We sell toys to retail chains and need a radio-controlled crawler car on four mecanum wheels for children of eight and up. It must drive forward, sideways and diagonally and spin on the spot, on carpet, hard floors and dry ground. It should look like an expedition off-roader, with lamps and sound that work. It is a toy of the lower middle price. The chains reopen the price every year, so cost counts in every piece, and a new colour each season must not need new tools.

Our 2.4 GHz handset and USB charging lead exist already. The lead fits a single lithium-ion cell pack with a keyed two-pin 6 A connector of 3.6 mm pitch. A child unplugs the pack to charge it; an adult opens its cover with a screwdriver, and the fastener must stay with the cover. The car must suit EN 71-1 and EN IEC 62115. Children will lean on it, hold its wheels and drive it into walls.

| Need | Target or limit |
|---|---|
| Volume | 100,000 a year |
| Room in the carton insert, moving parts in any position | 220 wide x 330 long x 185 mm high |
| Mass with battery | 900 g at most |
| Supply | 3.7 V, 13 W in mixed driving |
| Running time | 0.3 h |
| Speed on a flat floor | 0.8 m/s or more |
| Slope, driving straight up | 30 degrees |
| Ridge under one wheel, all four wheels still on the ground | 12 mm |
| Ground clearance | 20 mm or more |
| Force on the middle of the roof, no damage | 110 N |

**Design reasoning**

**What the brief asks of the structure and drives**

- Slope: 0.9 kg x 9.81 x sin 30° x 39.7 mm wheel radius / 4 = 0.044 N m a wheel.
- Roof: 110 N plus the car's weight puts about 30 N on each wheel.
- Sliding straight needs all four wheels on the ground, so the ridge is a steering requirement too.

**1. Two live axles, each with two motors**

Each mecanum wheel needs its own motor. A car without suspension lifts a wheel on the ridge and then slides crookedly. Four independent arms would need four gear housings. Two rigid axles need two, and their pieces are the same front and rear.

The motors are size 130 cans, 20 x 15 x 25 mm, lying side by side, parallel to the half shafts. End to end, each would move out by about 16 mm (half a can plus its rear shaft). That would cut the half shaft's bearing base from about 26 to 10 mm.

**2. Three small gear stages keep the axle off the floor**

At 12,000 rpm and a 79.4 mm wheel, about 40:1 gives walking pace. Two stages of 9:57 would do it, but a 57-tooth wheel of module 0.7 has a tip radius of 20.4 mm. With a 1.6 mm wall, that leaves under 18 mm of clearance. Three stages, 9:33, 9:35 and 9:25, give 39.6:1 with an output wheel of only 9.2 mm tip radius.

| Each wheel | Value |
|---|---|
| Needed on the slope | 0.044 N m |
| Lasting | 0.065 N m, at about 0.8 A, if the motor's 0.9 A thermal protector holds that on a warm can; to be tested |
| Peak | 3.5 mN m x 39.6 x 0.9³ = 0.10 N m, at the bridge's 1.25 A limit |
| Free speed | 303 rpm, or 1.26 m/s |

The last stage has module 0.7 and a 4.4 mm face, because it carries 0.10 N m / 8.75 mm = 11 N. Acetal and nylon gears alternate, so no gear runs against its own material.

**3. A wheel that cannot be pulled off**

A 4 mm steel half shaft turns a nylon driver, whose 7 mm hexagon turns the wheel. The driver's 8.5 mm journal runs in the arm's end wall, and its 10.4 mm flange sits behind that wall. The floor contact wanders about 9 mm either side of the wheel's middle, so the worst lever is 24 mm. Then the shaft sees 30 N x 24 mm / 6.3 mm³ = 115 MPa, and its square end 30 N x 19.2 mm / 4.05 mm³ = 142 MPa. Even soft C10C yields only at about 180 MPa.

**4. Eight rollers held at both ends**

Two polycarbonate plates form lugs for eight rollers at 45 degrees. A roller is an ABS core with two TPE sleeves, turning on a 2 mm half-hollow rivet that also ties the plates together. More rollers would run smoother, but each one adds a core, two sleeves and a rivet to all four wheels. The plates come in two hands, so that the top rollers form an X.

**5. Links and struts**

Each axle hangs on one upper link, two side links and two coil struts. The upper link alone holds it sideways. Its trunnions are trapped between chassis tub and lid and need no screws.

A strut has 9 mm of stroke, which gives about 15 mm at the wheel. Its spring (0.7 mm wire, 8 coils) has a rate of about 0.33 N/mm and is fitted 6 mm short, so it starts at 2 N. Four struts hold 4 x 2 x 0.58 = 4.6 N against some 2.7 N of body weight, so the car does not sag. A 12 mm ridge twists the axles by 4.8 degrees in all, and at mid-stroke each may roll 10 degrees either way.

**6. Chassis and cage as the path for the roof load**

The load runs from the roof bars into the side frames, through four screws into the lid, and on to the strut posts. If only the four roof pegs of 2 mm carry it, each sees 27.5 N / 3.1 mm² = 9 MPa. Bending governs, and fails: half the load along the 72 mm rear bar gives 55 N x 72 mm / 8 / 7.3 mm³ = 68 MPa, against some 40 MPa for ABS. The top frame needs deeper bars, and a rib under the panel's middle. Two beams under the lid, 2.8 mm at the root, run between the strut towers.

A cage in one piece has tubes in every direction and would need slides all round. Split into two sides, a top and a nose, each frame has one main pull. Cage, wheel plates and the struts' plastic pieces are moulded in the season's colour, so a new colour is a change of resin.

**7. Battery, board and leads**

An 18500 pack of 1.2 Ah holds 4.4 Wh. It lies across the car, above a floor hatch with two 11 mm tabs and a necked M2.5 screw that stays in the hatch. The screw runs in a steel nut, which outlasts a thread cut in plastic.

One board carries radio, controller, four bridges, sound and lamp drive. Four bridges at their limit draw 5.0 A, and the whole car 5.3 A, within the 6 A connector and switch. The four leads of each axle are pinched between the housing halves and tied in the tub, with slack beside the upper link.

**Making**

- *Injection moulding:* ABS for chassis, housings, cage, cockpit and luggage; polycarbonate for wheel plates; nylon for links, drivers and two gears of each train; acetal for pivot balls and the other two; TPE for sleeves; polystyrene for lenses. At 100,000 a year the tools pay for themselves, and screw bosses, bearings and seats come free with the shape.
- *Stamping:* roof, bonnet and side panels from 0.5 mm aluminium, brushed free of burrs for children's hands and painted. One side panel serves both sides.
- *Cold heading:* roller rivets, half shafts and strut rods.
- *Coiling:* strut springs in stainless steel.
- *Bought:* motors, battery, connector, switch, speaker, LEDs, gear pins, nut, cable ties and screws. The board is etched and populated outside.

**Assembly and service**

1. Sleeve the rollers, screw the wheel plates together and rivet the rollers in.
2. Press the pinions on the motors, and the output gears and drivers on the half shafts. Lay second gears, first gears, motors and half shafts into the lower housing, in that order. Grease them, close the housing and cap the upper link's ball.
3. Build the struts, then the body on the lid: struts, cockpit, cage, panels.
4. Press the nut into the tub, stake it, and fit speaker and board.
5. Hang the axles on the side links and plug in and tie their leads.
6. Plug in the lamps and set the body on, which traps the upper links. Drive four screws from below, then fix the struts to the axles.
7. Fit the wheels in the X pattern, then battery and hatch, and test every motion.

For repair, the wheels come off first, with one screw each, as they cover the struts' lower screws. Those screws, the same four from below and the lamp plug then free the body from the tub.

**Check against the brief**

| Target | Verdict |
|---|---|
| Size | Met: 181 wide, 277 long and 165 mm high at rest; at the suspension's limits about 197 wide, 293 long and 170 mm high |
| 900 g | To be weighed; estimated at 770 g |
| 3.7 V, 13 W | To be tested; 13 W is 3.5 A, under the 4 A that the resettable fuse holds cold; its rating must allow for a warm tub |
| 0.3 h | To be tested: 4.4 Wh / 13 W = 0.34 h on paper, but at 3.5 A the cell gives less than its rating; the pack must be specified for 5.3 A |
| 0.8 m/s | To be tested; 1.26 m/s is the free speed |
| 30 degrees | Torque met; grip to be tested. The 45 degree rollers need a friction of 1.41 x tan 30° = 0.82 |
| 12 mm ridge | Within the axles' roll; to be tested |
| 20 mm clearance | Met: 26 mm under the housing's screw bosses |
| 110 N on the roof | Missed on paper until the top frame is stiffened; then to be tested |
| All directions on carpet, hard floor and dry ground; lamps, sound | To be tested with the controller's program, which is not part of this design; lugs 1 mm inside the treads may catch carpet and need cutting back |
| Walls | Front wheels hit 5 mm before the nose; half shafts and links must be worked out for the blow |
| EN 71-1, EN IEC 62115 | To be tested |
| Cost | Not costed |

**Weak spots**

- There is no slip clutch, and a wheel twisted by hand loads the teeth directly. This stays open: the teeth must be worked out for that twist, or a clutch added. A held wheel relies on the current limit and the thermal protector, whose opening at 1.25 A is to be tested.
- The axles have no seals. The closed housing keeps grease in, but the car is not for water or fine wet sand.
- The roller treads do not quite meet round the wheel, so it will hum on hard floors.
- The cage's joints are glued, so a broken frame cannot be changed singly.

design.py (build123d, millimetres) builds the pieces and their assembly, and ends with product, the parts list, where each made piece names the folder of its shop programs. Its other words: bodies: what moves as one, the first standing still; joins: how the copies of a body hold; joints: a tree, each at 0 in the pose drawn; stops: copies that meet at the end of a range; loops: pins that close a linkage; couples: gears, screws, belts and cables; rolls: how it runs on the floor; springs: their two ends; cables: drawn only; order: each copy with the way it comes from, and how far; show: about six seconds of the product at work; along: threaded on before the wire is fixed; yearly: how many are made in a year; spec: the ratings, loads, sizes and flows of such a product; drives: what moves each axis. Part 1 of 3:

FILE: design.py
"""Radio-controlled crawler buggy on four mecanum wheels. x is the car's right, y forward, z up."""

import functools
import math

from build123d import *


# ---------------------------------------------------------------- general
WALL, DRAFT, RIB_DRAFT, NOTCH_DRAFT, LEAD_IN = 1.6, 1.0, 0.6, 3.5, 0.3      # cavity and core shut on each other at a notch's sides
SHEET = 0.5
SMALL, SMALL_LENGTH, SMALL_PILOT, SMALL_CLEAR = 2.0, 6.0, 1.6, 2.3      # tapping screw 2 x 6; every screw engages two diameters or more
LARGE, LARGE_LENGTH, LARGE_PILOT, LARGE_CLEAR = 2.6, 8.0, 2.1, 2.9      # tapping screw 2.6 x 8
LARGE_RECESS, SHORT_LENGTH, LONG_LENGTH = 5.4, 5.0, 12.0
WHEELBASE, TRACK, AXLE_Z = 198.0, 144.0, 39.7

# ---------------------------------------------------------------- wheel, about its axis z, outer side up
ROLLERS, ROLLER_CIRCLE, ROLLER_SLANT = 8, 31.3, 45.0
WHEEL_PHASES = (10, -10, 14, 9)
TREAD = [(8.4, 1.4), (7.85, 8.0), (6.5, 14.4)]      # radius and place on the barrel's arc
SPOOL_R, RING_R, FLANGE_R, FLANGE_END, THRUST_R, ROLLER_END = 4.9, 8.2, 6.2, 15.7, 2.6, 16.0
SPOOL_GROOVES, SPOOL_GROOVE_W = (3.3, 7.8, 12.3), 3.0      # under the sleeves
PIN_D, PIN_HEAD_D, PIN_HEAD_H, PIN_HOLE, ROLLER_BORE = 2.0, 3.4, 0.8, 2.15, 2.25
RIVET_BORE, RIVET_RIM_D, RIVET_RIM_H, RIVET_POINT = 1.3, 3.1, 0.4, 0.15      # the pin's hollow tail, rolled over the inner plate
LUG_D, LUG_START, LUG_END, PIN_SEAT = 8.4, 16.3, 22.3, 21.2
DRUM_R, DRUM_BORE, PLATE_FACE, DRUM_LIP = 20.4, 18.4, 16.0, 1.2
KEY_W, KEY_PLAY, KEY_TAPER = 3.0, 0.08, 12.0      # two keys on the drum clock the plates' lugs to each other
# Corners of one sector of a plate's faceted web: radius, angle, top, underside.
WEB = {"a": (19.6, 8, 15.8, 13.8), "b": (19.6, 31, 15.8, 13.8), "up": (28.2, 22.5, 17.0, 13.4), "down": (30.7, 32, 16.2, 12.8),
       "dimple": (26.5, 46, 14.4, 12.4), "heel": (34.4, 16.2, 18.4, 14.6), "lug": (34.7, 23, 17.0, 12.6), "toe": (37.5, 28.3, 13.9, 10.5),
       "tip": (36.0, 35, 12.9, 10.7), "waist": (33.2, 46, 16.2, 14.2), "peak": (34.6, 54.5, 18.7, 16.7)}
WEB_FACETS = [("a", "up", "b"), ("b", "up", "down"), ("up", "heel", "lug"), ("up", "lug", "down"), ("lug", "toe", "down"),
              ("down", "toe", "tip"), ("down", "tip", "dimple"), ("b", "down", "dimple"), ("tip", "waist", "dimple"),
              ("b", "dimple", "a+"), ("dimple", "waist", "a+"), ("waist", "peak", "a+"), ("peak", "up+", "a+"), ("peak", "heel+", "up+")]
SPOKES, WINDOW = 6, [(12.4, 0), (16.2, -3.2), (16.2, 3.2)]
HUB_RING_R, HUB_RING_BORE, HUB_RING_T, RING_PEG_D, RING_PEG_AT = 20.2, 16.9, 1.2, 1.6, 18.2
HEX_AF, HUB_FLOOR, HUB_SEAT, PLATE_SCREW_AT = 7.0, -11.5, 2.5, 14.0      # 7 mm wheel hexagon

# ---------------------------------------------------------------- gear train, along x from the axle's middle
PRESSURE_ANGLE, SHIFT, BACKLASH, ROOT_FILLET = 20.0, 0.3, 0.1, 0.35      # shift and fillet in modules
STAGES = [(9, 33, 0.5), (9, 35, 0.5), (9, 25, 0.7)]      # pinion, wheel, module
CENTRES = [module * (pinion + wheel) / 2 - 0.05 for pinion, wheel, module in STAGES]      # a little close: under load the bearings' play opens each mesh
SECOND_Y = -CENTRES[2]
FIRST_Y = SECOND_Y + CENTRES[1]
MOTOR_Y = FIRST_Y + CENTRES[0]
RATIO, MOTOR_RPM = math.prod(wheel / pinion for pinion, wheel, _ in STAGES), 12000
MOTOR_D, MOTOR_FLATS, MOTOR_LENGTH, MOTOR_NOSE, MOTOR_TAIL = 20.0, 15.0, 25.0, (6.15, 1.7), (10.0, 2.3)      # size 130, FA-130 outline
MOTOR_SHAFT, MOTOR_SHAFT_BEHIND, MOTOR_FLOAT = 9.4, 3.6, 0.2
GEAR_FACES, GEAR_BORE, PINION_BORE, PINION_LENGTH = (2.2, 2.5), 2.12, 1.98, 6.0
GATE_R, GATE_WELL = 5.2, (1.8, 0.5)      # a groove in each wheel's side, wide and deep, sinks the gate's vestige
PINION_X = MOTOR_LENGTH / 2 + MOTOR_SHAFT - PINION_LENGTH      # pressed on until it is flush with the shaft's end
FIRST_X, FIRST_LENGTH, SECOND_X, SECOND_LENGTH, OUTPUT_X, OUTPUT_FACE, OUTPUT_LENGTH = 16.5, 5.5, 19.4, 8.9, 23.8, 4.4, 4.6
FIRST_PIN, SECOND_PIN = (13.5, 10.0), (16.8, 14.0)      # start and length
SHAFT_D, SHAFT_SEAT, SHAFT_LENGTH, SHAFT_GRIP = 4.0, 4.2, 44.0, 0.04
SHAFT_HEAD_AF, SHAFT_HEAD_H, SHAFT_SQUARE, SHAFT_SQUARE_LENGTH = 5.5, 3.4, 3.2, 6.0
DRIVER_X, DRIVER_FLANGE, JOURNAL_D, JOURNAL_SEAT = 53.8, (10.4, 1.6), 8.5, 8.7

# ---------------------------------------------------------------- axle housing, about the half shafts; +y is away from the chassis
ARM_END, ARM_CORNER, ARM_WALL = 58.0, (51.5, 13.5), 2.2
ARM_SCREW, ARM_LUG = (16.0, -2.4), (1.5, -5.4)      # y and z of the screw in the arm's end; thickness and lower edge of the upper half's lug under it
ARM = [(-8, 0), (-7.8, 7.5, 6.5), (7, 7.5, 24), (18.5, 1.6, 2), (18.6, 0), (18.3, -10.4, 2), (3, -10.4, 12), (-7.8, -6, 4)]
CHEEK_X = 30.0
CHEEK = [(-17.9, 0), (-17.6, 13.5, 5), (-2, 13.5, 10), (18.4, 4.6, 5), (18.65, 0), (18.4, -11.9, 2), (-17.6, -11.9, 4)]
STEP_X, STEP = 26.3, [(-17, 0.5), (-16.7, 15.8, 6), (-1, 15.8, 8), (19.9, 6, 6), (20.3, -3), (12, -3), (12, 0.5)]
HUMP_X = 23.9
HUMP = [(-25, 0), (-24.7, 18.6, 11), (-4, 18.6, 14), (5, 14.2), (9.5, 8), (19.2, 8, 7), (19.4, 0), (19.2, -12.1, 2), (-24.7, -12.1, 5)]
FIN_X, FIN = (17.8, 23.7), [(1, 3), (1, 17), (6, 15.8), (22.5, 8.7, 8), (22.9, -3), (17, -3), (17, 3)]
DECK_X, DECK = 22.4, [(-6, 10), (-5.8, 17.6), (5.6, 17.6), (7.6, 14), (7.7, 10)]
DECK_PLAN = [(-25.5, -12), (25.5, -12), (21.2, 12), (-21.2, 12)]
BOLT_HEADS, BOLT_PITCH, BOLT_AT, BOLT_STEPS = 5, 8.6, 1.4, [(5.4, 18.1), (3.8, 19.0)]      # across flats and top of each step
HOOPS_X, HOOP_W, HOOP = (11.6, 22.7), 1.8, [(-25.8, 0), (-25.5, 19.6, 11.5), (-4.5, 19.6, 12), (-1, 17), (-1, 0)]
BARREL_Y, BARREL_R, BARREL_X, BARREL_RIBS, BARREL_GROOVE = 11.2, 12.2, 12.9, 10, 0.5
BARREL_END = 0.8      # the drum's end walls stand out beyond its ribs by a chamfer
SHELF = [(35.8, 17), (35.8, 19.6), (31.5, 22.4), (28.5, 22.6), (26.4, 26.8)]
SHELF_SIDE, SHELF_JOINT, SHELF_BOTTOM = [(16, 1.6), (28, -4)], -6.5, -11.2
APRON = [(37, 18.8), (24.3, 18.8), (24.1, 21.5)]      # where the joint steps down to the shelf
TOWER_X, TOWER_Y, TOWER_TOP = 9.8, (-29.3, -9.0), 18.6
CAP_Y, CAP_SCREW_X, CAP_H, CAP_SEAT = -24.6, 6.6, 5.0, 2.0
BULKHEAD, MID_WALL, CHEEK_WALL, BEARING_END = (12.7, 14.7), (22.3, 23.55), 28.6, 32.2
PIN_POST_W, MOTOR_RIB_W = 2.1, 1.8      # half a gear pin's post, and the ribs between the motors' flats
MOTOR_ROOM = [(-23.4, 0), (-23.1, 17, 9.4), (-4.4, 17, 12), (4, 12.7), (8.6, 10.35), (21, 10.35, 10), (21.2, 0), (21, -10.4, 2), (-23.1, -10.4, 3.4)]
GEAR_ROOM = [(-23.4, 0), (-23.1, 17, 9.4), (-4.4, 17, 12), (3.9, 13.1), (8.6, 6.4), (17.6, 6.4, 5), (17.8, 0), (17.6, -10.4, 2), (-23.1, -10.4, 3.4)]
FIN_ROOM = [(0, 0), (0.2, 14), (5.5, 14.2), (21, 7.6, 6.5), (21.25, 0), (21, -10.3, 2), (0.2, -10.3)]
# Housing screws, from below: x, y, height of the joint there, length of shank below the joint, length of the upper half's spigot.
AXLE_SCREWS = [(s * x, *rest) for x, *rest in ((15.8, 28, SHELF_JOINT, 4.5, 2.0), (14.6, -28.2, 0, 2.8, 0), (45, 9.5, 0, 3.8, 1.0)) for s in (1, -1)]
LEAD_CLAMP = (5.0, 1.0)      # half in each housing half: it pinches the four motor leads side by side

# ---------------------------------------------------------------- suspension of the front axle, in the car's frame
STRUT_LOW, STRUT_TOP = Vector(33.5, 83.0, 47.3), Vector(33.5, 57.5, 103.0)
LINK_LOW, LINK_TOP = Vector(29.0, 72.5, 43.1), Vector(22.5, 40.5, 68.0)
JOINT_Z = 84.5      # between tub and lid
UPPER_LOW, UPPER_TOP = Vector(0, WHEELBASE / 2 + CAP_Y, AXLE_Z + TOWER_TOP), Vector(0, 41.0, JOINT_Z)
AXLE_AT = Vector(0, WHEELBASE / 2, AXLE_Z)
STRUT_LENGTH, STROKE = (STRUT_TOP - STRUT_LOW).length, 9.0
BALL_D, BALL_W, BALL_BORE, EYE_BORE, EYE_D, EYE_W, POST_D = 6.6, 5.0, 2.55, 6.8, 10.2, 3.7, 7.4
PIVOT_LENGTH, WASHER_D = 12.0, 7.8
SEAT_D, SEAT_LOW, SEAT_HIGH, GUIDE_D = 11.0, 10.3, 45.3, 8.0
BARREL_LOW, BARREL_FLOOR, BARREL_TOP, BARREL_BORE, BARREL_NOSE = 30.0, 33.0, 53.0, 4.4, (5.6, 2.0)
ROD_D, ROD_LOW, ROD_HEAD_D, ROD_HEAD_H = 2.5, 9.0, 4.2, 1.5
FOOT_TOP, ROD_GRIP = 15.7, 0.04      # the rod's knurl is pressed down to the floor of its hole
SPRING_D, SPRING_WIRE, SPRING_COILS, SPRING_FREE = 10.0, 0.7, 8, 41.0
KNUCKLE_D, TRUNNION_D, TRUNNION_X, HUB_X, RIB_X = 6.6, 4.4, 8.5, 5.0, (5.2, 8.2)
LINK_HUB_D, LINK_HUB_ROOM = 6.2, 6.8      # the upper link's hub, and its relief in the tub's end wall
LINK_SECTIONS, LINK_FLANGE = [(1, 3.4, 3.2), (3, 3.6, 3.5), (8, 4.2, 4.9), (19, 5.2, 7.0), (38.5, 7.8, 7.0)], 1.6      # from the ball: place, width, depth

# ---------------------------------------------------------------- chassis, in the car's frame
FLOOR_Z, LID_TOP, SADDLE_TOP, SADDLE_Y = 62.5, 91.0, 107.5, (41.0, 49.5, 63.0)
TUB_WIDE, TUB_NARROW, TUB_END, TUB_END_FLOOR = (36.0, 27.0), (26.0, 34.0), (20.25, 45.6), 72.0
TUB_SEAM_Z, TUB_SEAM_STEP = 67.0, 0.4
BAY_X, BAY_Y, BAY_TOP, CELL_ROOM = 34.3, (-25.1, -1.0), 82.9, 55.4      # for a protected 18500 pack up to 55 long, with its leads beyond both ends
CELL_D, CELL_LENGTH, CELL_AT = 18.6, 53.5, (0, -15.4, 73.4)
HATCH_Z, HATCH_T, HATCH_SCREW, HATCH_EAR = 62.0, 2.0, (-10.0, 3.6), (7.6, 4.7)      # the ear's width and height
HATCH_TAB_X, HATCH_TAB_W, HATCH_TAB_REACH, HATCH_HOOK = 10.5, 11.0, 4.3, FLOOR_Z + WALL + 0.1 - HATCH_Z
CAPTIVE_D, CAPTIVE_LENGTH, CAPTIVE_NECK, CAPTIVE_HOLE, CAPTIVE_WEB = 2.5, 8.0, (1.9, 5.0), 2.2, 1.5      # M2.5 x 8; its thread backs into the ear
NUT_AF, NUT_H, NUT_Z = 5.0, 2.0, HATCH_Z + HATCH_EAR[1] + 1.2      # ISO 4032 M2.5
NUT_LUG_X, NUT_LUG_W, NUT_LUG_LIP = (1.6, 3.0, 4.6), 3.6, 0.9      # a lug's lip, face and back from the nut's axis; its width; the lip's thickness
LID_RIB_X, LID_RIB_W = 15.0, 2.8      # two beams under the lid carry the strut towers; the left one runs between the battery's and the rear motors' leads
LID_SCREWS, LID_SEAT = [(x, y) for x in (-21.2, 21.2) for y in (-29.4, 29.4)], 79.5      # from below: the tub comes off with the body left on the lid
CAGE_SCREWS, COCKPIT_SCREWS = [(20.0, 87.0), (-14.0, 87.0)], [(-20.0, 21.0), (20.0, 21.0)]
BOARD_Z, BOARD_T = 73.0, 1.6
BOARD = [(-32, 1.6, 1), (32, 1.6, 1), (32, 24.4, 1), (16.4, 24.4, 1), (16.4, 31.4, 1), (-16.4, 31.4, 1), (-16.4, 24.4, 1), (-32, 24.4, 1)]
BOARD_SCREWS = [(-28.6, 5.0), (28.6, 5.0), (-12.8, 28.0)]
SPEAKER_AT, SPEAKER_D, SWITCH_AT, SWITCH_BODY, SWITCH_THROW = (8.0, 16.2), 27.0, (-25.0, 15.5), (6.6, 12.7, 6.4), 2.2
SWITCH_PITCH, SWITCH_HOLE, SWITCH_LIFT, KNOB = 4.7, 1.8, 1.0, 3.9      # miniature slide switch on 4.7 centres
CONNECTOR_AT, CONNECTOR, CONNECTOR_PITCH = (13.0, -3.6, 67.9), (4.4, 7.4), 3.6      # where socket and plug meet; they lie loose beside the pack
SOCKET_LENGTH, PLUG_GRIP, PLUG_NOSE = 11.0, 9.0, 6.0
PIGTAIL_HOLE, PIGTAIL_CLAMP_X, PIGTAIL_D = (-31.4, -6.0), -26.5, 1.3
LAMP_LEAD_HOLE, PLUG_HOLE_D, TIE_W, TIE_T = (0.0, 5.4), 8.2, 2.5, 1.0
TIE_X = 2.6      # the tub's lead ties pass through its floor on both sides of the leads
# Sockets on the board are JST PH; each stands with the middle of its pins at x, y.
SOCKET_PITCH, SOCKET_H, SOCKETS = 2.0, 8.0, {"front": (0.0, 24.8), "rear": (-9.6, 5.4), "lamp": (0.0, 5.4)}
BATTERY_PADS, SPEAKER_PADS = [(-21.0, 4.8), (-17.4, 4.8)], [(29.0, 12.5), (29.0, 15.5)]

# ---------------------------------------------------------------- cockpit, in the car's frame
COCKPIT_X, RECLINE, BULKHEAD_Y, DECK_TOP = 42.2, 8.0, -9.5, 113.0
SEAT_X, CUSHION_TOP, SEAT_BOSS_AT, SEAT_BOSS_H = 23.7, 98.0, 6.5, 3.2
STEERING_AT, COLUMN_RAKE, STEERING_D, COLUMN_D, COLUMN_LENGTH = (-24.5, 33.0, 115.2), 28.0, 17.0, 3.0, 9.0

# ---------------------------------------------------------------- cage, right side, in the car's frame
TUBE, BRACE, KNOT, STUB, PEG_D, PEG_LENGTH = 4.2, 3.7, 4.45, 2.4, 2.0, 3.0
SIDE_X, SIDE_YAW = 48.1, 1.9      # the side panel's outer face at y = 0, and how it opens toward the front
NOSE_JOINT, NOSE_TILT, NOSE_LAP_T = 89.6, 65.0, 1.8      # the nose leaves its mould forward, leaning this far from upright
NODES = {"visor": (39.9, 31.5, 146), "roof front": (39, 24, 146.5), "roof rear": (38.3, -33.2, 146.5), "c top": (38.2, -42, 145.25),
         "cross": (38, -72, 141), "d top": (38.3, -82.6, 139), "tail top": (39, -112.6, 129), "tail mid": (38.8, -122, 108), "tail low": (38.8, -127, 96),
         "cowl": (47.1, 51.8, 114.2), "wing": (47.3, 65, 114.2), "wing end": (44, 83, 114.2), "sill": (47, 57.5, 89.5), "sill end": (43, 83, 90.5),
         "door front": (46.7, 46, 107), "door low": (46.1, 26, 90.6), "door rear": (44.8, -11.5, 110.5), "b knee": (44.3, -18.5, 119.8),
         "b foot": (44.4, -22.5, 111.8), "c knee": (41.6, -56.4, 125.5), "waist": (43.1, -64.5, 115.3), "waist mid": (40.6, -84, 114),
         "waist end": (39.5, -94.5, 116.3), "rail start": (44.3, -27, 88.8), "rail mid": (42, -66, 94.4), "rail end": (39.8, -100.5, 96)}
SIDE_TUBES = [("cowl", "visor", "roof front", "roof rear", "c top", "cross", "d top", "tail top", "tail mid", "tail low", "rail end", "rail mid", "rail start"),
              ("wing end", "wing", "cowl", "door front", "door low", "door rear", "b foot", "waist", "waist mid", "waist end", "tail mid"),
              ("sill end", "sill"), ("door rear", "b knee", "roof rear"), ("c top", "c knee", "waist")]
SIDE_BRACES = [("roof front", "door front"), ("b knee", "b foot"), ("d top", "waist end", "tail top"), ("rail mid", "waist mid", "rail end")]
CROSS_BARS = ["cowl", "visor", "roof front", "roof rear", "cross", "tail mid", "tail low"]
NOSE_NODES = {"knee": (44, 92, 114.2), "chin": (43, 92, 90.5), "brow": (23.5, 117, 109.2), "cheek": (17.8, 124, 103.5), "jaw": (22.6, 118, 92.6),
              "jaw mid": (33, 105, 91.5), "bar": (21, 120, 96.2), "hoop side": (14.3, 129.3, 108.8), "hoop top": (10, 131.8, 110.7)}
NOSE_TUBES = [("chin", "knee", "brow", "cheek"), ("chin joint", "chin", "jaw mid", "jaw", "bar", "cheek", "hoop side", "hoop top"), ("knee joint", "knee", "jaw mid")]
NOSE_SIZES = {("jaw mid", "knee"): BRACE, ("bar", "bar middle"): TUBE - 0.2, ("chin", "chin joint"): TUBE - 0.1, ("knee", "knee joint"): TUBE - 0.1}
NOSE_GUSSETS = [("knee", "brow", "jaw mid"), ("knee", "jaw mid", "chin"), ("jaw mid", "knee", "chin"), ("chin", "jaw mid", "knee"), ("cheek", "hoop side", "brow"),
                ("bar", "cheek", "bar middle"), ("jaw", "bar", "jaw mid"), ("chin", "knee", "chin joint")]      # corner, the tube in front, the tube behind
SIDE_PANEL = [(66, 114.8, 1.5), (52, 112, 1), (25.7, 91, 1), (-13, 111.3, 2), (-67, 116, 1), (-9.5, 76.8, 2), (54, 76.8, 2)]
SIDE_PANEL_SCREWS = [(61, 110), (50.5, 102.5), (50.5, 81.5), (-7.2, 104), (-5, 80.5), (-53.5, 111.4)]
ROOF_Z, ROOF_PANEL, ROOF_SCREWS = 148.6, (37.0, -32.4, 23.0), [(x, y) for x in (-33.5, 33.5) for y in (-29, 19.4)]
BONNET_Z, BONNET_REAR, BONNET_KNEE, BONNET_FRONT, BONNET_SLOPE, BONNET_BEND_R = 116.5, (45.8, 53), (42.6, 91), (23.5, 27), 11.0, 2.0
BONNET_REAR_SCREW, BONNET_FRONT_SCREW = (41.8, 57), (21, 22.3)      # the front one is measured down the slope from the knee
RACK_AT, RACK_SLOPE, RACK_SCREW_Y, RACK_SLOT = (0, -123, 110), 21.5, (10.0, 34.0), (4.4, (-113, -92))
BAG_X, BAG_R, BAG_LIFT, BAG_SEAMS = -17.8, 14.7, 9.6, (0.0, 40.5)
CASE_X, CASE, CASE_BANDS, CASE_PLANKS = 15.0, (30.6, -3.5, 42.0, 15.0), (8.4, 5.0), (4, 6.0, 8.0, 35.6)      # planks: count, width, from and to

# ---------------------------------------------------------------- lamp bar, in the car's frame
PODS_X, POD_Z, POD_D, LENS_D, LAMP_JOINT = (-28.0, -9.35, 9.35, 28.0), 158.7, 13.4, 10.2, 32.5
LAMP_POST_X, LAMP_SCREW_Z, LAMP_BAR_Z, LAMP_EAR, LED_BACK = 18.7, 153.0, (155.6, 161.4), 2.0, 0.7
VISOR_X, VISOR_Y, VISOR_Z, VISOR_SCREW = 37.1, (26.5, 38.3), (144.6, 150.1), (28.0, 34.2)
TONGUE_Z, TONGUE_FRONT, TONGUE_RIBS = (143.6, 145.2), 36.5, [(18.0, 19.4), (23.8, 25.2), (32.6, 35.3)]      # the cage's shelf inside the visor


# ================================================================ shapes that many pieces share
def sin(degrees):
    return math.sin(math.radians(degrees))


def cos(degrees):
    return math.cos(math.radians(degrees))


def tan(degrees):
    return math.tan(math.radians(degrees))


def outline(corners):
    """A face in XY through corners (x, y) or (x, y, radius)."""
    face = Face(Wire.make_polygon([c[:2] for c in corners]))
    for c in corners:
        if len(c) > 2 and c[2] > 0:
            face = face.fillet_2d(c[2], [min(face.vertices(), key=lambda v: math.dist((v.X, v.Y), c[:2]))])
    return face if face.normal_at().Z > 0 else -face


def inset(corners, by):
    """The same corners, moved inward."""
    points = [Vector(c[:2]) for c in corners]
    hand = math.copysign(1, sum(a.cross(b).Z for a, b in zip(points, points[1:] + points[:1])))
    moved = []
    for k, c in enumerate(corners):
        a, b = (points[k] - points[k - 1]).normalized(), (points[(k + 1) % len(points)] - points[k]).normalized()
        p = points[k] + Vector(0, 0, hand).cross(a + b) * (by / (1 + a.dot(b)))
        moved.append((p.X, p.Y, c[2] - by * math.copysign(1, hand * a.cross(b).Z) if len(c) > 2 else 0))
    return moved


def oblong(x0, x1, y0, y1, radius=0):
    return [(x0, y0, radius), (x1, y0, radius), (x1, y1, radius), (x0, y1, radius)]


def both_sides(corners):
    """The right half of an outline, closed by its mirror image."""
    return [*corners, *((-c[0], *c[1:]) for c in reversed(corners))]


def prism(corners, z0, z1, draft=DRAFT):
    """An outline at z0 that narrows by its draft toward z1."""
    face = Pos(0, 0, z0) * outline(corners)
    face = face if z1 > z0 else -face
    return Solid.extrude_taper(face, (0, 0, z1 - z0), draft) if draft else Solid.extrude(face, (0, 0, z1 - z0))


def block(profile, x0, x1, waist=0.0, draft=DRAFT):
    """A side profile (y, z) from x0 to x1; both ends lean in above and below the waist."""
    x0, x1 = sorted((x0, x1))
    reach = max(abs(c[1] - waist) for c in profile) + 1
    lean = reach * tan(draft)
    ends = [(x0, waist), (x0 + lean, waist - reach), (x1 - lean, waist - reach), (x1, waist), (x1 - lean, waist + reach), (x0 + lean, waist + reach)]
    return (Solid.extrude(Plane.YZ.offset(x0 - 1) * outline(profile), (x1 - x0 + 2, 0, 0)) & Solid.extrude(Plane.XZ.offset(-200) * outline(ends), (0, -400, 0))).solid()


def turned(profile):
    """A profile (r, z) revolved about z."""
    return Solid.revolve(Plane.XZ * outline(profile), 360, Axis.Z)


def rod(a, b, d, end_d=None):
    """A cylinder from a to b, or a cone that ends at end_d."""
    a, b = Vector(a), Vector(b)
    plane, length = Plane(a, z_dir=b - a), (b - a).length
    return Solid.make_cone(d / 2, end_d / 2, length, plane) if end_d else Solid.make_cylinder(d / 2, length, plane)


def post(x, y, z0, z1, d, draft=DRAFT):
    """A round boss or pocket that narrows by its draft from z0 toward z1."""
    return rod((x, y, z0), (x, y, z1), d, d - 2 * abs(z1 - z0) * tan(draft) if draft else None)


def pilot(x, y, z0, z1, d):
    """A long cored hole for a tapping screw, with the least draft."""
    return post(x, y, z0, z1, d + 0.05, RIB_DRAFT)


def ball(at, d):
    return Pos(at) * Rot(20, 35, 0) * Solid.make_sphere(d / 2)


def across(point, x):
    """The same point at another x."""
    return Vector(x, *tuple(point)[1:])


def flipped(point, side):
    return across(point, side * tuple(point)[0])


def tubes(nodes, paths, d):
    return [rod(nodes[a], nodes[b], d) for path in paths for a, b in zip(path, path[1:])]


def core_pin(d, tip, mouth, outside):
    """What cores a hole along z from its tip to its mouth, with the lead-in there, and runs on outside."""
    r, way = d / 2, math.copysign(1, mouth - tip)
    return turned([(0, tip), (r, tip), (r, mouth - way * LEAD_IN), (r + LEAD_IN, mouth), (r + LEAD_IN, mouth + way * outside), (0, mouth + way * outside)])


def shut_off(pin, d, middle, slant):
    """A hole along z that a mould makes without a slide, when its pull leans by slant toward -y. The cavity's half of the pin opens the hole
    toward -y above middle, the core's half toward +y below it; the two shut on each other at 5 degrees."""
    box = pin.bounding_box()
    face = Plane((0, 0, middle), (1, 0, 0), (0, cos(slant + 5), sin(slant + 5)))
    slot = lambda way: prism(both_sides([(d / 2 + 0.02, way * 0.3), (d / 2 + 0.25, way * 10)]), box.min.Z, box.max.Z, 0)
    return [(pin + slot(way)).split(face, keep) for way, keep in ((-1, Keep.TOP), (1, Keep.BOTTOM))]


def hexagon(flats):
    return [(flats / 2 / cos(30) * cos(60 * k), flats / 2 / cos(30) * sin(60 * k)) for k in range(6)]


# ================================================================ wheel
def roller_frame(k, hand):
    """Roller k of a wheel; z is its axis, toward the outer plate."""
    return Rot(0, 0, 360 / ROLLERS * k) * Pos(ROLLER_CIRCLE, 0, 0) * Rot(-hand * ROLLER_SLANT, 0, 0)


def make_roller_core():
    ring, flange = TREAD[0][1], TREAD[2][1]
    wide = SPOOL_GROOVE_W / 2
    grooves = [c for z in SPOOL_GROOVES for c in ((SPOOL_R, z - wide), (THRUST_R, z - wide + 0.1), (THRUST_R, z + wide - 0.1), (SPOOL_R, z + wide))]
    half = [(RING_R, ring - 0.05), (SPOOL_R, ring + 0.1), *grooves, (SPOOL_R, flange), (FLANGE_R, flange), (FLANGE_R, FLANGE_END - 0.2, 0.4), (THRUST_R, FLANGE_END),
            (THRUST_R, ROLLER_END), (ROLLER_BORE / 2 + LEAD_IN, ROLLER_END), (ROLLER_BORE / 2, ROLLER_END - LEAD_IN)]
    with BuildPart() as core:
        with BuildSketch(Plane.XZ):
            add(outline([*half, *((c[0], -c[1], *c[2:]) for c in reversed(half))]))
        revolve(axis=Axis.Z)
    return core.part


def make_roller_sleeve():
    ring, flange = TREAD[0][1], TREAD[2][1]
    with BuildPart() as sleeve:
        with BuildSketch(Plane.XZ):
            with BuildLine():
                ThreePointArc(*TREAD)
                Polyline(TREAD[2], (SPOOL_R, flange), (SPOOL_R, ring + 0.1), (RING_R, ring - 0.05), TREAD[0])
            make_face()
        revolve(axis=Axis.Z)
    return sleeve.part


def roller_pin_profile(rolled=True):
    """A half-hollow rivet, as set or as it leaves the header."""
    r, head, top, bore, rim = PIN_D / 2, PIN_HEAD_D / 2, PIN_SEAT + PIN_HEAD_H, RIVET_BORE / 2, RIVET_RIM_D / 2
    tip = -PIN_SEAT - RIVET_RIM_H * (1 if rolled else (rim ** 2 - bore ** 2) / (r ** 2 - bore ** 2))
    tail = [(rim, tip), (rim, -PIN_SEAT), (r, -PIN_SEAT)] if rolled else [(r - RIVET_POINT, tip), (r, tip + 2 * RIVET_POINT)]
    return [(0, 0.4 - PIN_SEAT), (bore, 0.2 - PIN_SEAT), (bore, tip), *tail, (r, PIN_SEAT), (head, PIN_SEAT), (head, top - 0.3), (head - 0.3, top), (0, top)]


def make_roller_pin():
    with BuildPart() as pin:
        with BuildSketch(Plane.XZ):
            Polygon(*roller_pin_profile(), align=None)
        revolve(axis=Axis.Z)
    return pin.part


def pin_recess(hand):
    """Where a pin's end lies in its lug. It leans toward the mould's pull"""
    lean, half, apex, reach = 24, 26, 3.35, 9.0
    cone = Pos(0, hand * (PIN_HEAD_D / 2 + 0.15), PIN_SEAT - apex) * Rot(hand * lean, 0, 0) * turned([(0, 1), (tan(half), 1), (reach * tan(half), reach), (0, reach)])
    return cone & post(0, 0, PIN_SEAT, PIN_SEAT + reach, 30, 0)


def web(hand):
    """The faceted ring that carries the lugs."""
    def corner(name, k, level):
        r, angle, *heights = WEB[name.rstrip("+")]
        angle += 360 / ROLLERS * ((k + name.endswith("+")) % ROLLERS)
        r += 0.15 * level * (-1 if r < DRUM_R else 1)
        return Vector(r * cos(angle), hand * r * sin(angle), heights[level])

    rims = [("a", "b", "a+"), ("heel", "lug", "toe", "tip", "waist", "peak", "heel+")]
    facets = []
    for k in range(ROLLERS):
        facets += [[corner(n, k, level) for n in facet] for facet in WEB_FACETS for level in (0, 1)]
        for a, b in (pair for rim in rims for pair in zip(rim, rim[1:])):
            facets += [[corner(a, k, 0), corner(b, k, 0), corner(b, k, 1)], [corner(a, k, 0), corner(b, k, 1), corner(a, k, 1)]]
    return Solid(Shell([Face(Wire.make_polygon(f)) for f in facets])).fix()


@functools.cache
def crown(hand):
    """Web and lugs of a wheel plate, relieved round the rollers."""
    room = turned([(0, 0), (9.0, 0), (8.5, 8), (6.9, LUG_START), (0, LUG_START)])
    lug = turned([(0, LUG_START - 0.4), (LUG_D / 2, LUG_START - 0.4), (LUG_D / 2 - 0.3, LUG_END, 1), (0, LUG_END)])
    heel = Solid.extrude(roller_frame(0, hand) * Pos(0, 0, LUG_START - 0.1) * Face(Wire.make_circle(LUG_D / 2 - 0.06)), (0, 0, 5)) & post(0, 0, 0, 15.6, 68.4, 0)
    with BuildPart() as part:
        add(web(hand))
        with PolarLocations(0, ROLLERS):      # joins each lug's rim to the web above it
            add(heel)
        add([roller_frame(k, hand) * lug for k in range(ROLLERS)])
        add([roller_frame(k, hand) * cut for cut in (room, pin_recess(hand)) for k in range(ROLLERS)], mode=Mode.SUBTRACT)
    return part.part


def pin_holes(hand, outer):
    """The rivets' holes, each with its lead-in on the side that the rivet comes from. They are formed by shut-offs"""
    pin = core_pin(PIN_HOLE, LUG_START - 0.5, PIN_SEAT, 2.5) if outer else core_pin(PIN_HOLE, PIN_SEAT + 2.5, LUG_START, 0.5)
    halves = shut_off(pin, PIN_HOLE, PIN_SEAT - 2, ROLLER_SLANT)
    return [[roller_frame(k, hand) * Rot(0, 0, 90 - 90 * hand) * half for half in halves] for k in range(ROLLERS)]


def outer_plate(hand):
    hub, dish = LARGE_RECESS / 2 + 0.3, HUB_RING_BORE - 0.3
    with BuildPart() as plate:
        with BuildSketch(Plane.XZ):      # hub, dished face and half of the drum
            add(outline([(hub, 7.5), (hub + 1.6, 7.5), (hub + 1.8, 10), (dish, 13), (DRUM_BORE - 0.3, 13), (DRUM_BORE, 0), (DRUM_R - 0.3, 0), (DRUM_R, PLATE_FACE - 1.5),
                         (DRUM_R - 0.05, PLATE_FACE), (dish, PLATE_FACE), (dish - 0.2, 14.9), (hub + 2.6, 12), (hub + 2.2, 14), (hub + 0.2, 14)]))
        revolve(axis=Axis.Z)
        with PolarLocations(0, SPOKES):
            add(Solid.extrude(Plane.XZ.offset(-0.7) * outline([(hub + 1, 11), (dish + 0.5, 14), (dish + 0.5, 15.8), (hub + 1, 13.6)]), (0, -1.4, 0)))
        with PolarLocations(0, SPOKES, 180 / SPOKES):
            add(prism(WINDOW, PLATE_FACE, 9, 3), mode=Mode.SUBTRACT)
            add(post(11.3, 0, 13, PLATE_FACE, 1.7))      # under the tips of the hub ring's vees
        with PolarLocations(PLATE_SCREW_AT, 2):
            add(post(0, 0, 13, 0, 4.8))
            add(pilot(0, 0, 0, 11.5, SMALL_PILOT), mode=Mode.SUBTRACT)
        with Locations(Plane.XY.offset(PLATE_FACE)), PolarLocations(RING_PEG_AT, SPOKES // 2, 60):
            Hole(RING_PEG_D / 2 + 0.13, 2.0)
        with PolarLocations(0, 2, 90):      # notches for the keys
            add(prism(oblong(DRUM_BORE - 1, DRUM_R + 1, -(KEY_W + KEY_PLAY) / 2, (KEY_W + KEY_PLAY) / 2), 0, DRUM_LIP + 0.2, KEY_TAPER), mode=Mode.SUBTRACT)
        add(crown(hand))
        add([half for hole in pin_holes(hand, True) for half in hole], mode=Mode.SUBTRACT)
    return plate.part


def inner_plate(hand):
    """Drawn with its lugs up, as it lies in the mould; in the wheel it is turned over."""
    floor, lip = -HUB_FLOOR, DRUM_BORE - 0.15
    with BuildPart() as plate:
        with BuildSketch(Plane.XZ):      # half of the drum with its centring lip, the floor and the hub
            add(outline([(LARGE_CLEAR / 2, -HUB_SEAT - 2), (5.3, -HUB_SEAT - 2), (5.6, floor - WALL), (lip - 1.1, floor - WALL), (lip - 0.9, -DRUM_LIP), (lip - 0.2, -DRUM_LIP), (lip, 0),
                         (DRUM_R - 0.3, 0), (DRUM_R, PLATE_FACE - 1.5), (DRUM_R - 0.05, PLATE_FACE), (DRUM_BORE + 0.2, PLATE_FACE), (DRUM_BORE, floor), (LARGE_CLEAR / 2, floor)]))
        revolve(axis=Axis.Z)
        add(prism(hexagon(HEX_AF + 0.35), floor, -HUB_SEAT, RIB_DRAFT), mode=Mode.SUBTRACT)      # 7 mm wheel hexagon
        with PolarLocations(PLATE_SCREW_AT, 2):
            add(post(0, 0, floor - 0.5, 0, 7.2))
            add([post(0, 0, floor, 1.4, 4.7), post(0, 0, 2, 0, SMALL_CLEAR, 0)], mode=Mode.SUBTRACT)
        with PolarLocations(0, 2, 90):      # keys
            add(prism(oblong(lip - 0.6, DRUM_R - 0.5, -KEY_W / 2, KEY_W / 2), 0, 0.1 - DRUM_LIP, KEY_TAPER))
        add(crown(hand))
        add([half for hole in pin_holes(hand, False) for half in hole], mode=Mode.SUBTRACT)
    return plate.part


def make_outer_plate_a():
    return outer_plate(1)


def make_outer_plate_b():
    return outer_plate(-1)


def make_inner_plate_a():
    return inner_plate(1)


def make_inner_plate_b():
    return inner_plate(-1)


def make_hub_ring():
    vee = [(10.2, 0), (17.4, -4.9), (17.4, -3.5), (12.2, 0), (17.4, 3.5), (17.4, 4.9)]
    with BuildPart() as ring:
        with BuildSketch():
            Circle(HUB_RING_R)
            Circle(HUB_RING_BORE, mode=Mode.SUBTRACT)
            with PolarLocations(0, SPOKES, 180 / SPOKES):
                Polygon(*vee, align=None)
        extrude(amount=HUB_RING_T)
        with BuildSketch():
            with PolarLocations(RING_PEG_AT, SPOKES // 2, 60):
                Circle(RING_PEG_D / 2)
        extrude(amount=-1.7)
        chamfer(ring.edges().group_by(Axis.Z)[0], 0.3)
        with Locations(Plane.XY.offset(HUB_RING_T)), PolarLocations((HUB_RING_R + HUB_RING_BORE) / 2, SPOKES, 180 / SPOKES):
            Hole(0.5, 0.3)
    return ring.part


# ================================================================ gear train, each piece along z
def gear_face(stage, pinion):
    """Involute teeth with filleted roots and a tooth on +x. The wheel gives the backlash; under its base circle its flanks run parallel."""
    teeth, module = STAGES[stage][not pinion], STAGES[stage][2]
    shift, thinned = (SHIFT, 0) if pinion else (-SHIFT, BACKLASH)
    pitch = module * teeth / 2
    base, tip, root = pitch * cos(PRESSURE_ANGLE), pitch + module * (1 + shift), pitch - module * (1.25 - shift)
    involute = lambda r: math.tan(a := math.acos(min(base / r, 1))) - a
    half = lambda r: ((math.pi / 2 + 2 * shift * tan(PRESSURE_ANGLE) - thinned / module) / teeth + involute(pitch) - involute(r)) * (1 if pinion else max(base / r, 1))
    at = lambda r, k, side: Vector(r * math.cos(a := k * math.tau / teeth + side * half(r)), r * math.sin(a))
    edges = []
    for k in range(teeth):
        edges += [Edge.make_three_point_arc(*(at(r, k, side) for r in (base, (base + tip) / 2, tip))) for side in (-1, 1)]
        edges += [Edge.make_line(at(tip, k, -1), at(tip, k, 1)), Edge.make_line(at(root, k, 1), at(root, k + 1, -1)), *(Edge.make_line(at(root, k, side), at(base, k, side)) for side in (-1, 1))]
    face = Face(Wire(edges))
    face = face.fillet_2d(ROOT_FILLET * module, [v for v in face.vertices() if math.hypot(v.X, v.Y) < root + 0.01])
    return face if face.normal_at().Z > 0 else -face


def gate_well(face, way):
    (wide, deep), lean = GATE_WELL, 0.1
    return turned([(GATE_R - wide / 2, face), (GATE_R + wide / 2, face), (GATE_R + wide / 2 - lean, face + way * deep), (GATE_R - wide / 2 + lean, face + way * deep)])


def gear(stage, length, bore):
    """The pinion of this stage, on the wheel of the stage before."""
    with BuildPart() as part:
        if stage:
            extrude(gear_face(stage - 1, False), GEAR_FACES[stage - 1])
            add(gate_well(0, 1), mode=Mode.SUBTRACT)
        extrude(gear_face(stage, True), length)
        add(turned([(0, 0), (bore / 2 + 0.2, 0), (bore / 2, LEAD_IN), (bore / 2, length), (0, length)]), mode=Mode.SUBTRACT)
    return part.part


def make_pinion():
    return gear(0, PINION_LENGTH, PINION_BORE)


def make_first_gear():
    return gear(1, FIRST_LENGTH, GEAR_BORE)


def make_second_gear():
    return gear(2, SECOND_LENGTH, GEAR_BORE)


def make_output_gear():
    with BuildPart() as part:
        extrude(gear_face(2, False), OUTPUT_FACE)
        Cylinder(4, OUTPUT_LENGTH, align=(Align.CENTER, Align.CENTER, Align.MIN))      # thrust face
        add([turned([(4.5, 0), (5.8, 0), (5.7, OUTPUT_FACE - 2.2), (4.6, OUTPUT_FACE - 2.2)]), gate_well(OUTPUT_FACE, -1)], mode=Mode.SUBTRACT)      # cored between hub and rim
        add([prism(hexagon(SHAFT_HEAD_AF - SHAFT_GRIP), 0, SHAFT_HEAD_H, 0), prism(hexagon(SHAFT_HEAD_AF + 2 * LEAD_IN), 0, 2 * LEAD_IN, 45), core_pin(SHAFT_D - SHAFT_GRIP, OUTPUT_LENGTH, SHAFT_HEAD_H, 1)], mode=Mode.SUBTRACT)
    return part.part


def half_shaft_profile():
    """Over the corners of its hexagon head, which lies in the output gear, and of its square end, which lies in the hex driver."""
    r, head = SHAFT_D / 2, SHAFT_HEAD_AF / 2 / cos(30) - 0.05
    return [(0, 0), (head - LEAD_IN, 0), (head, LEAD_IN), (head, SHAFT_HEAD_H), (r, SHAFT_HEAD_H), (r, SHAFT_LENGTH - LEAD_IN), (r - LEAD_IN, SHAFT_LENGTH), (0, SHAFT_LENGTH)]


def make_half_shaft():
    with BuildPart() as shaft:
        with BuildSketch(Plane.XZ):
            Polygon(*half_shaft_profile(), align=None)
        revolve(axis=Axis.Z)
        shoulder, half = SHAFT_LENGTH - SHAFT_SQUARE_LENGTH, SHAFT_SQUARE / 2
        add(prism(hexagon(SHAFT_HEAD_AF), 0, shoulder, 0) + prism(oblong(-half, half, -half, half), shoulder, SHAFT_LENGTH, 0), mode=Mode.INTERSECT)
    return shaft.part


def make_hex_driver():
    """It runs in the arm's end wall, and its flange lies behind that wall: the wheel cannot be pulled off with it."""
    collar, length, (flange_d, flange_h) = TRACK / 2 + HUB_FLOOR - 0.4 - DRIVER_X, TRACK / 2 + HUB_SEAT - DRIVER_X, DRIVER_FLANGE
    with BuildPart() as driver:
        add([post(0, 0, 0, flange_h, flange_d), post(0, 0, flange_h, collar, JOURNAL_D, RIB_DRAFT)])
        add(prism(hexagon(HEX_AF + 0.2), collar, length, RIB_DRAFT))      # 7 mm wheel hexagon
        chamfer(driver.edges().group_by(Axis.Z)[-1], LEAD_IN)
        floor, half = OUTPUT_X + SHAFT_LENGTH - DRIVER_X, (SHAFT_SQUARE - SHAFT_GRIP) / 2
        square = prism(oblong(-half, half, -half, half), 0, floor, 0) & post(0, 0, 0, floor, SHAFT_D - SHAFT_GRIP, 0)
        add([square, post(0, 0, 0, floor - SHAFT_SQUARE_LENGTH - 0.1, SHAFT_D + 0.18, RIB_DRAFT), post(0, 0, 0, 2 * LEAD_IN, SHAFT_D + 0.8, 45),
             post(0, 0, floor - SHAFT_SQUARE_LENGTH - 0.1, floor - SHAFT_SQUARE_LENGTH + 0.5, SHAFT_D - 0.1, 45), pilot(0, 0, length, 0, LARGE_PILOT)], mode=Mode.SUBTRACT)
    return driver.part


# ================================================================ axle housing
def axle_pivot_holes(side, outside=0.0):
    """Pilots of the strut's and the side link's screws."""
    return [rod(across(p - AXLE_AT, side * (p.X + BALL_W / 2 - PIVOT_LENGTH - 0.5)), across(p - AXLE_AT, side * (p.X + outside)), LARGE_PILOT) for p in (STRUT_LOW, LINK_LOW)]


def arm_screw_hole(side, d, outside=1.0):
    return rod((side * (ARM_CORNER[0] - SMALL_LENGTH - 0.6), *ARM_SCREW), (side * (ARM_CORNER[0] + outside), *ARM_SCREW), d)


def arm_lugs(play):
    """Where the upper half reaches down over the arms' ends, beside the wheels' bearings."""
    return [prism(oblong(*sorted((s * (ARM_CORNER[0] - ARM_LUG[0] - play), s * (ARM_CORNER[0] + 1))), ARM_CORNER[1] + 0.1 - play, 20), 0, ARM_LUG[1] - play, NOTCH_DRAFT) for s in (1, -1)]


def softened(solid, radius):
    """Rounds the edges between a block's ends and its top."""
    ends = solid.faces().filter_by(lambda f: abs(f.normal_at().X) > 0.99)
    return solid.fillet(radius, [e for e in ends.edges() if e.center().Z > 0.5])


def knuckle_room():
    """The socket of the upper link's ball and the mouth for its neck, about the ball's centre."""
    plans = [Wire.make_polygon([(x, y, z) for x, y in both_sides([(front, y0), (rear, -8)])]) for z, y0, front, rear in ((-1.3, -0.6, 2.2, 3.0), (8, -0.4, 3.2, 4.4))]
    mouth = Solid.make_loft(plans, ruled=True)
    return [ball((0, 0, 0), KNUCKLE_D + 0.25), mouth]

def axle_skin():
    low, bottom = -TOWER_TOP / 3, SHELF_BOTTOM
    pitch = 2 * BARREL_X / BARREL_RIBS
    ribs = [c for k in range(BARREL_RIBS) for c in ((BARREL_R - BARREL_GROOVE, pitch * k - BARREL_X), (BARREL_R, pitch * (k + 0.25) - BARREL_X), (BARREL_R, pitch * (k + 0.75) - BARREL_X))]
    rim, end = BARREL_R - BARREL_GROOVE - BARREL_END, BARREL_X + BARREL_END
    barrel = Pos(0, BARREL_Y, 0) * Rot(0, 90, 0) * turned([(0, -end - 0.4), (rim, -end), *ribs, (BARREL_R - BARREL_GROOVE, BARREL_X), (rim, end), (0, end + 0.4)])
    over_shelf = block([*SHELF_SIDE, (28, 20), (16, 20)], -40, 40)
    tower = oblong(-TOWER_X, TOWER_X, *TOWER_Y, 2)
    with BuildPart() as skin:
        add(prism(both_sides(SHELF), SHELF_JOINT, 1))
        add(over_shelf, mode=Mode.SUBTRACT)
        add(prism(both_sides(SHELF), SHELF_JOINT, bottom))
        add([block(ARM, -ARM_END, ARM_END), block(CHEEK, -CHEEK_X, CHEEK_X), block(HUMP, -HUMP_X, HUMP_X)])
        add([block(STEP, -STEP_X, STEP_X, -3), block(DECK, -DECK_X, DECK_X, 10) & prism(DECK_PLAN, DECK[0][1], 18, 14), barrel - prism(oblong(-20, 20, -5, 30), -3.5, -20, 0)])
        add([prism(tower, 0, TOWER_TOP), prism(tower, 0, low), prism(oblong(-TOWER_X + 0.6, TOWER_X - 0.6, CAP_Y + 5, TOWER_Y[1] + 2, 1.5), 15, TOWER_TOP + 2.2, 4)])
        add([Pos(BOLT_PITCH * (k - BOLT_HEADS // 2), BOLT_AT, 0) * Rot(0, 0, 30) * prism(hexagon(flats), 17, top, 4) for k in range(BOLT_HEADS) for flats, top in BOLT_STEPS])
        add(block([(-9, 17), (-8.9, 19.7), (-4.6, 19.3, 2), (-2.2, 17)], -1, 1, 17, 8))
        for side in (1, -1):
            corner = oblong(*sorted((side * ARM_CORNER[0], side * 70)), ARM_CORNER[1], 30)
            add([prism(inset(corner, -0.25), z, 0) for z in (14, -14)], mode=Mode.SUBTRACT)
            add([softened(block(FIN, side * FIN_X[0], side * FIN_X[1], -3), 0.6), *(softened(block(HOOP, side * x - HOOP_W / 2, side * x + HOOP_W / 2, draft=RIB_DRAFT), 0.5) for x in HOOPS_X)])
            add(Pos(0, 1.5, 2.2) * Rot(0, side * 90, 0) * turned([(0, 29), (7.9, 29), (5.9, 36.4, 2.5), (0, 36.8)]) & prism(oblong(-40, 40, -7, 10), 5, 12, 0))      # fairing on the arm's root
            add(block([(-18.6, 17), (-18.5, 21.5), (-6.2, 21.4, 2), (-3.6, 17)], side * 3.6, side * 5, 17))
            for pivot, start in ((STRUT_LOW, 22.5), (LINK_LOW, 18)):
                p, r = pivot - AXLE_AT, POST_D / 2
                add(block([(p.Y - r - 0.1, 0), (p.Y - r, p.Z + r, r - 0.1), (p.Y + r, p.Z + r, r - 0.1), (p.Y + r + 0.1, 0)], side * start, side * (p.X - BALL_W / 2 + p.Z * tan(RIB_DRAFT) - 0.02), draft=RIB_DRAFT))
        add(block(oblong(SECOND_Y - 2.5, SECOND_Y + 2.5, -2.5, 2.5, 2.4), CHEEK_X - 1, sum(SECOND_PIN) + 1))      # round the end of the inner drive's gear pin
        for x, y, z, grip, _ in AXLE_SCREWS[:4]:
            top, foot = z + LARGE_LENGTH - grip + 1.4, z - grip - 2.3
            add(Pos(x, y) * turned([(0, foot), (3.9, foot, 0.6), (4, z), (2.7, z), (2.6, top, 1.5), (0, top)]))
            add(prism(oblong(x - 1.3, x + 1.3, *sorted((y, y - math.copysign(5, y)))), z, top - 2))
    return skin.part


def axle_rooms():
    """The rooms of motors, gears and arms; the walls between them carry the seats"""
    with BuildPart() as rooms:
        add(block(MOTOR_ROOM, -BULKHEAD[0], BULKHEAD[0], draft=RIB_DRAFT))
        tower = oblong(WALL - TOWER_X, TOWER_X - WALL, TOWER_Y[0] + WALL, -12, 1)
        add([prism(tower, 0, TOWER_TOP - 4.2), prism(tower, 0, WALL - TOWER_TOP / 3)])
        add(post(0, CAP_Y, TOWER_TOP - 4, TOWER_TOP - KNUCKLE_D / 2 - WALL, 5.6, 30), mode=Mode.SUBTRACT)      # under the upper link's socket
        flat = MOTOR_Y - MOTOR_FLATS / 2      # a rib in each half stands between the motors' flats: together they key the cans both ways
        add([prism(oblong(-MOTOR_RIB_W / 2, MOTOR_RIB_W / 2, -flat - more, flat + more), root, tip, RIB_DRAFT) for root, tip, more in ((-11, -1.5, 0), (17, 1.5, 0.06))], mode=Mode.SUBTRACT)
        for side in (1, -1):
            add([block(GEAR_ROOM, side * BULKHEAD[1], side * MID_WALL[0], draft=RIB_DRAFT), block(FIN_ROOM, side * (SECOND_X - 0.4), side * (MID_WALL[0] - 0.02), draft=RIB_DRAFT),
                 block(inset(CHEEK, WALL), side * MID_WALL[1], side * CHEEK_WALL, draft=RIB_DRAFT),
                 block(inset(ARM, WALL), side * (CHEEK_X - 0.2), side * (ARM_CORNER[0] - 2)), block(inset(ARM, WALL + 0.1), side * 40, side * (ARM_END - ARM_WALL)) & block(oblong(-10, ARM_CORNER[1] - 2, -12, 12), -60, 60)])
            # Posts that carry the gear pins and the half shaft, and the boss of the arm's end screw
            for x0, x1, y, half in ((BULKHEAD[1] - 1, FIRST_X - 0.1, side * FIRST_Y, PIN_POST_W), (BULKHEAD[1] - 1, SECOND_X - 0.1, side * SECOND_Y, PIN_POST_W),
                                    (CHEEK_X - 1, sum(SECOND_PIN) + 1, side * SECOND_Y, PIN_POST_W), (CHEEK_X - 1, BEARING_END, 0, SHAFT_SEAT / 2 + WALL),
                                    (ARM_CORNER[0] - SMALL_LENGTH - 1.6, ARM_CORNER[0], ARM_SCREW[0], 2.2)):
                pad = oblong(*sorted((side * x0, side * x1)), y - half, y + half)
                add([prism(pad, z, 0, RIB_DRAFT) for z in (19, -19)], mode=Mode.SUBTRACT)
            p = STRUT_LOW - AXLE_AT
            add(block([(-18, p.Z - 2.6), (p.Y + 2.6, p.Z - 2.6, 2), (p.Y + 2.8, 14), (-18, 14)], side * 22.5, side * 29), mode=Mode.SUBTRACT)
        for x, y, *_ in AXLE_SCREWS[4:]:
            add([post(x, y, 8, 0, 5.6), post(x, y, -10, 0, 8)], mode=Mode.SUBTRACT)
        for x0, x1 in ((-25, -20.5), (-11, 11), (20.5, 25)):      # the shelf is cored from both sides
            add([prism(oblong(x0, x1, 22.9, 25.3), SHELF_JOINT, z) for z in (SHELF_JOINT + 2, SHELF_BOTTOM + WALL)])
    return rooms.part


@functools.cache
def axle_shell():
    """Both halves of the housing as one."""
    along = lambda y, x0, x1, d: rod((x0, y, 0), (x1, y, 0), d)
    back = -MOTOR_LENGTH / 2 - MOTOR_FLOAT
    seats = [along(MOTOR_Y, 12, 15.5, MOTOR_NOSE[0] + 0.1), along(MOTOR_Y, -12, back - MOTOR_TAIL[1], MOTOR_TAIL[0] + 0.1), along(MOTOR_Y, -12, back - MOTOR_SHAFT_BEHIND - 0.2, PIN_D + 0.8),
             along(0, CHEEK_WALL - 0.5, BEARING_END + 1, SHAFT_SEAT), along(0, ARM_END - ARM_WALL - 1, ARM_END + 1, JOURNAL_SEAT),
             along(FIRST_Y, FIRST_PIN[0] - 0.1, MID_WALL[1] + 0.4, PIN_D + 0.05), along(SECOND_Y, SECOND_PIN[0] - 0.1, sum(SECOND_PIN) + 0.1, PIN_D + 0.05),
             along(SECOND_Y, MID_WALL[0] - 0.5, MID_WALL[1] + 0.5, 8.9)]
    with BuildPart() as shell:
        add(axle_skin())
        add([axle_rooms(), Pos(0, TOWER_Y[0] + WALL / 2, 0) * Box(LEAD_CLAMP[0], 2 * WALL, LEAD_CLAMP[1], mode=Mode.PRIVATE)], mode=Mode.SUBTRACT)
        for turn in (0, 180):
            for seat in seats:
                add(Rot(0, 0, turn) * seat, mode=Mode.SUBTRACT)
    return shell.part


def apron(play):
    """Where the upper half reaches down in front of the lower."""
    return prism(inset(both_sides([(40, 35), *APRON]), -play - 0.1), 0, SHELF_JOINT, 4)


def make_axle_upper():
    with BuildPart() as upper:
        add(axle_shell())
        add(prism(oblong(-70, 70, -40, 40), 0, -20, 0) - [apron(0), *arm_lugs(0)], mode=Mode.SUBTRACT)
        add([post(x, y, z, z - spigot, 4.6, 3) for x, y, z, grip, spigot in AXLE_SCREWS if spigot])      # those in the arms set the halves to each other
        add([pilot(x, y, z - spigot - 0.1, z + LARGE_LENGTH - grip + 0.5, LARGE_PILOT) for x, y, z, grip, spigot in AXLE_SCREWS], mode=Mode.SUBTRACT)
        for room in knuckle_room():
            add(Pos(UPPER_LOW - AXLE_AT) * room, mode=Mode.SUBTRACT)
        add([post(x, CAP_Y, TOWER_TOP, TOWER_TOP - 5, SMALL_PILOT, 0) for x in (-CAP_SCREW_X, CAP_SCREW_X)], mode=Mode.SUBTRACT)
        add([hole for s in (1, -1) for hole in (*axle_pivot_holes(s), arm_screw_hole(s, SMALL_CLEAR))], mode=Mode.SUBTRACT)
    return upper.part


def make_axle_lower():
    with BuildPart() as lower:
        add(axle_shell())
        add([prism(oblong(-70, 70, -40, 40), 0, 30, 0), apron(0.1), prism(oblong(-MID_WALL[0] - 0.15, MID_WALL[0] + 0.15, 20.3, 23), 0, SHELF_JOINT)], mode=Mode.SUBTRACT)
        add([*arm_lugs(0.05), *(arm_screw_hole(s, SMALL_PILOT) for s in (1, -1))], mode=Mode.SUBTRACT)
        add([post(x, y, z, z - spigot - 0.15, 5.0 if z else 4.75, 3) for x, y, z, grip, spigot in AXLE_SCREWS if spigot], mode=Mode.SUBTRACT)
        add([post(x, y, z, z - grip, LARGE_CLEAR, 0) for x, y, z, grip, _ in AXLE_SCREWS], mode=Mode.SUBTRACT)
        add([post(x, y, z - grip - 7, z - grip, LARGE_RECESS + 0.1) for x, y, z, grip, _ in AXLE_SCREWS], mode=Mode.SUBTRACT)
    return lower.part


def make_link_cap():
    with BuildPart() as cap:
        add(prism(oblong(-TOWER_X, TOWER_X, -4.3, 4.6, 3.4), 0, CAP_H, 2))
        for room in knuckle_room():
            add(room, mode=Mode.SUBTRACT)
        with Locations((-CAP_SCREW_X, 0, CAP_H), (CAP_SCREW_X, 0, CAP_H)):
            CounterBoreHole(SMALL_CLEAR / 2, 2.05, CAP_H - CAP_SEAT)
    return cap.part


# ================================================================ links and struts
def eye(at=(0, 0, 0)):
    """An eye about x; its faces fall away so that it can rock on its ball."""
    r, w, seat = EYE_D / 2, EYE_W / 2, EYE_BORE / 2 - 0.2
    return Pos(at) * Rot(0, 90, 0) * turned([(0, -w), (seat, -w), (r - 0.05, 0.6 - w, 0.6), (r, 0), (r - 0.05, w - 0.6, 0.6), (seat, w), (0, w)])


def eye_bore(at=(0, 0, 0)):
    """Open toward +x, where the ball comes in on its screw; the eye then lies between the ball's seat and the post."""
    r, mouth = EYE_BORE / 2, EYE_W / 2 - 0.5
    with BuildSketch(Plane.XY, mode=Mode.PRIVATE) as section:
        with BuildLine():
            seat = CenterArc((0, 0), r, 90, math.degrees(math.asin(mouth / r)))
            Polyline(seat @ 1, (-EYE_W, (seat @ 1).Y + 0.4), (-EYE_W, 0), (EYE_W, 0), (EYE_W, r + 0.1), seat @ 0)
        make_face()
    return Pos(at) * Solid.revolve(section.face(), 360, Axis.X)


def make_pivot_ball():
    """Pushed onto its screw up to the washer, so that the two are handled and driven as one ball stud."""
    with BuildPart() as part:
        Sphere(BALL_D / 2)
        Box(BALL_D + 1, BALL_D + 1, BALL_W, mode=Mode.INTERSECT)
        add([core_pin(BALL_BORE, 0, s * BALL_W / 2, 1) for s in (1, -1)], mode=Mode.SUBTRACT)
        split(bisect_by=Plane.YZ.offset(BALL_D / 2 - 0.35), keep=Keep.BOTTOM)      # a flat for the gate
    return part.part


def make_side_link():
    """From the chassis eye at the origin along y; the axle's eye stands further out. Turned over, it serves the other side."""
    reach = LINK_LOW - LINK_TOP
    length, out, root = math.hypot(reach.Y, reach.Z), reach.X, EYE_D / 2 + 0.5
    edge = [(1.5, 3), (1.5, root - 1.4), (2.9, root + 0.9), (out + 1.7, length - root - 0.8), (out + 1.5, length - 3)]
    with BuildPart() as link:
        with BuildSketch(Plane.XY.offset(-2.9)):
            Polygon(*edge, *((out - x, length - y) for x, y in edge), align=None)
        extrude(amount=5.8)
        with BuildSketch(Plane.YZ.offset(-3)):
            with Locations((length / 2, 0)), GridLocations(8.5, 1, 3, 1):
                SlotOverall(6.2, 2.2)
        extrude(amount=out + 6, mode=Mode.SUBTRACT)
        add([eye(), eye((out, length, 0))])
        add([eye_bore(), eye_bore((out, length, 0))], mode=Mode.SUBTRACT)
    return link.part
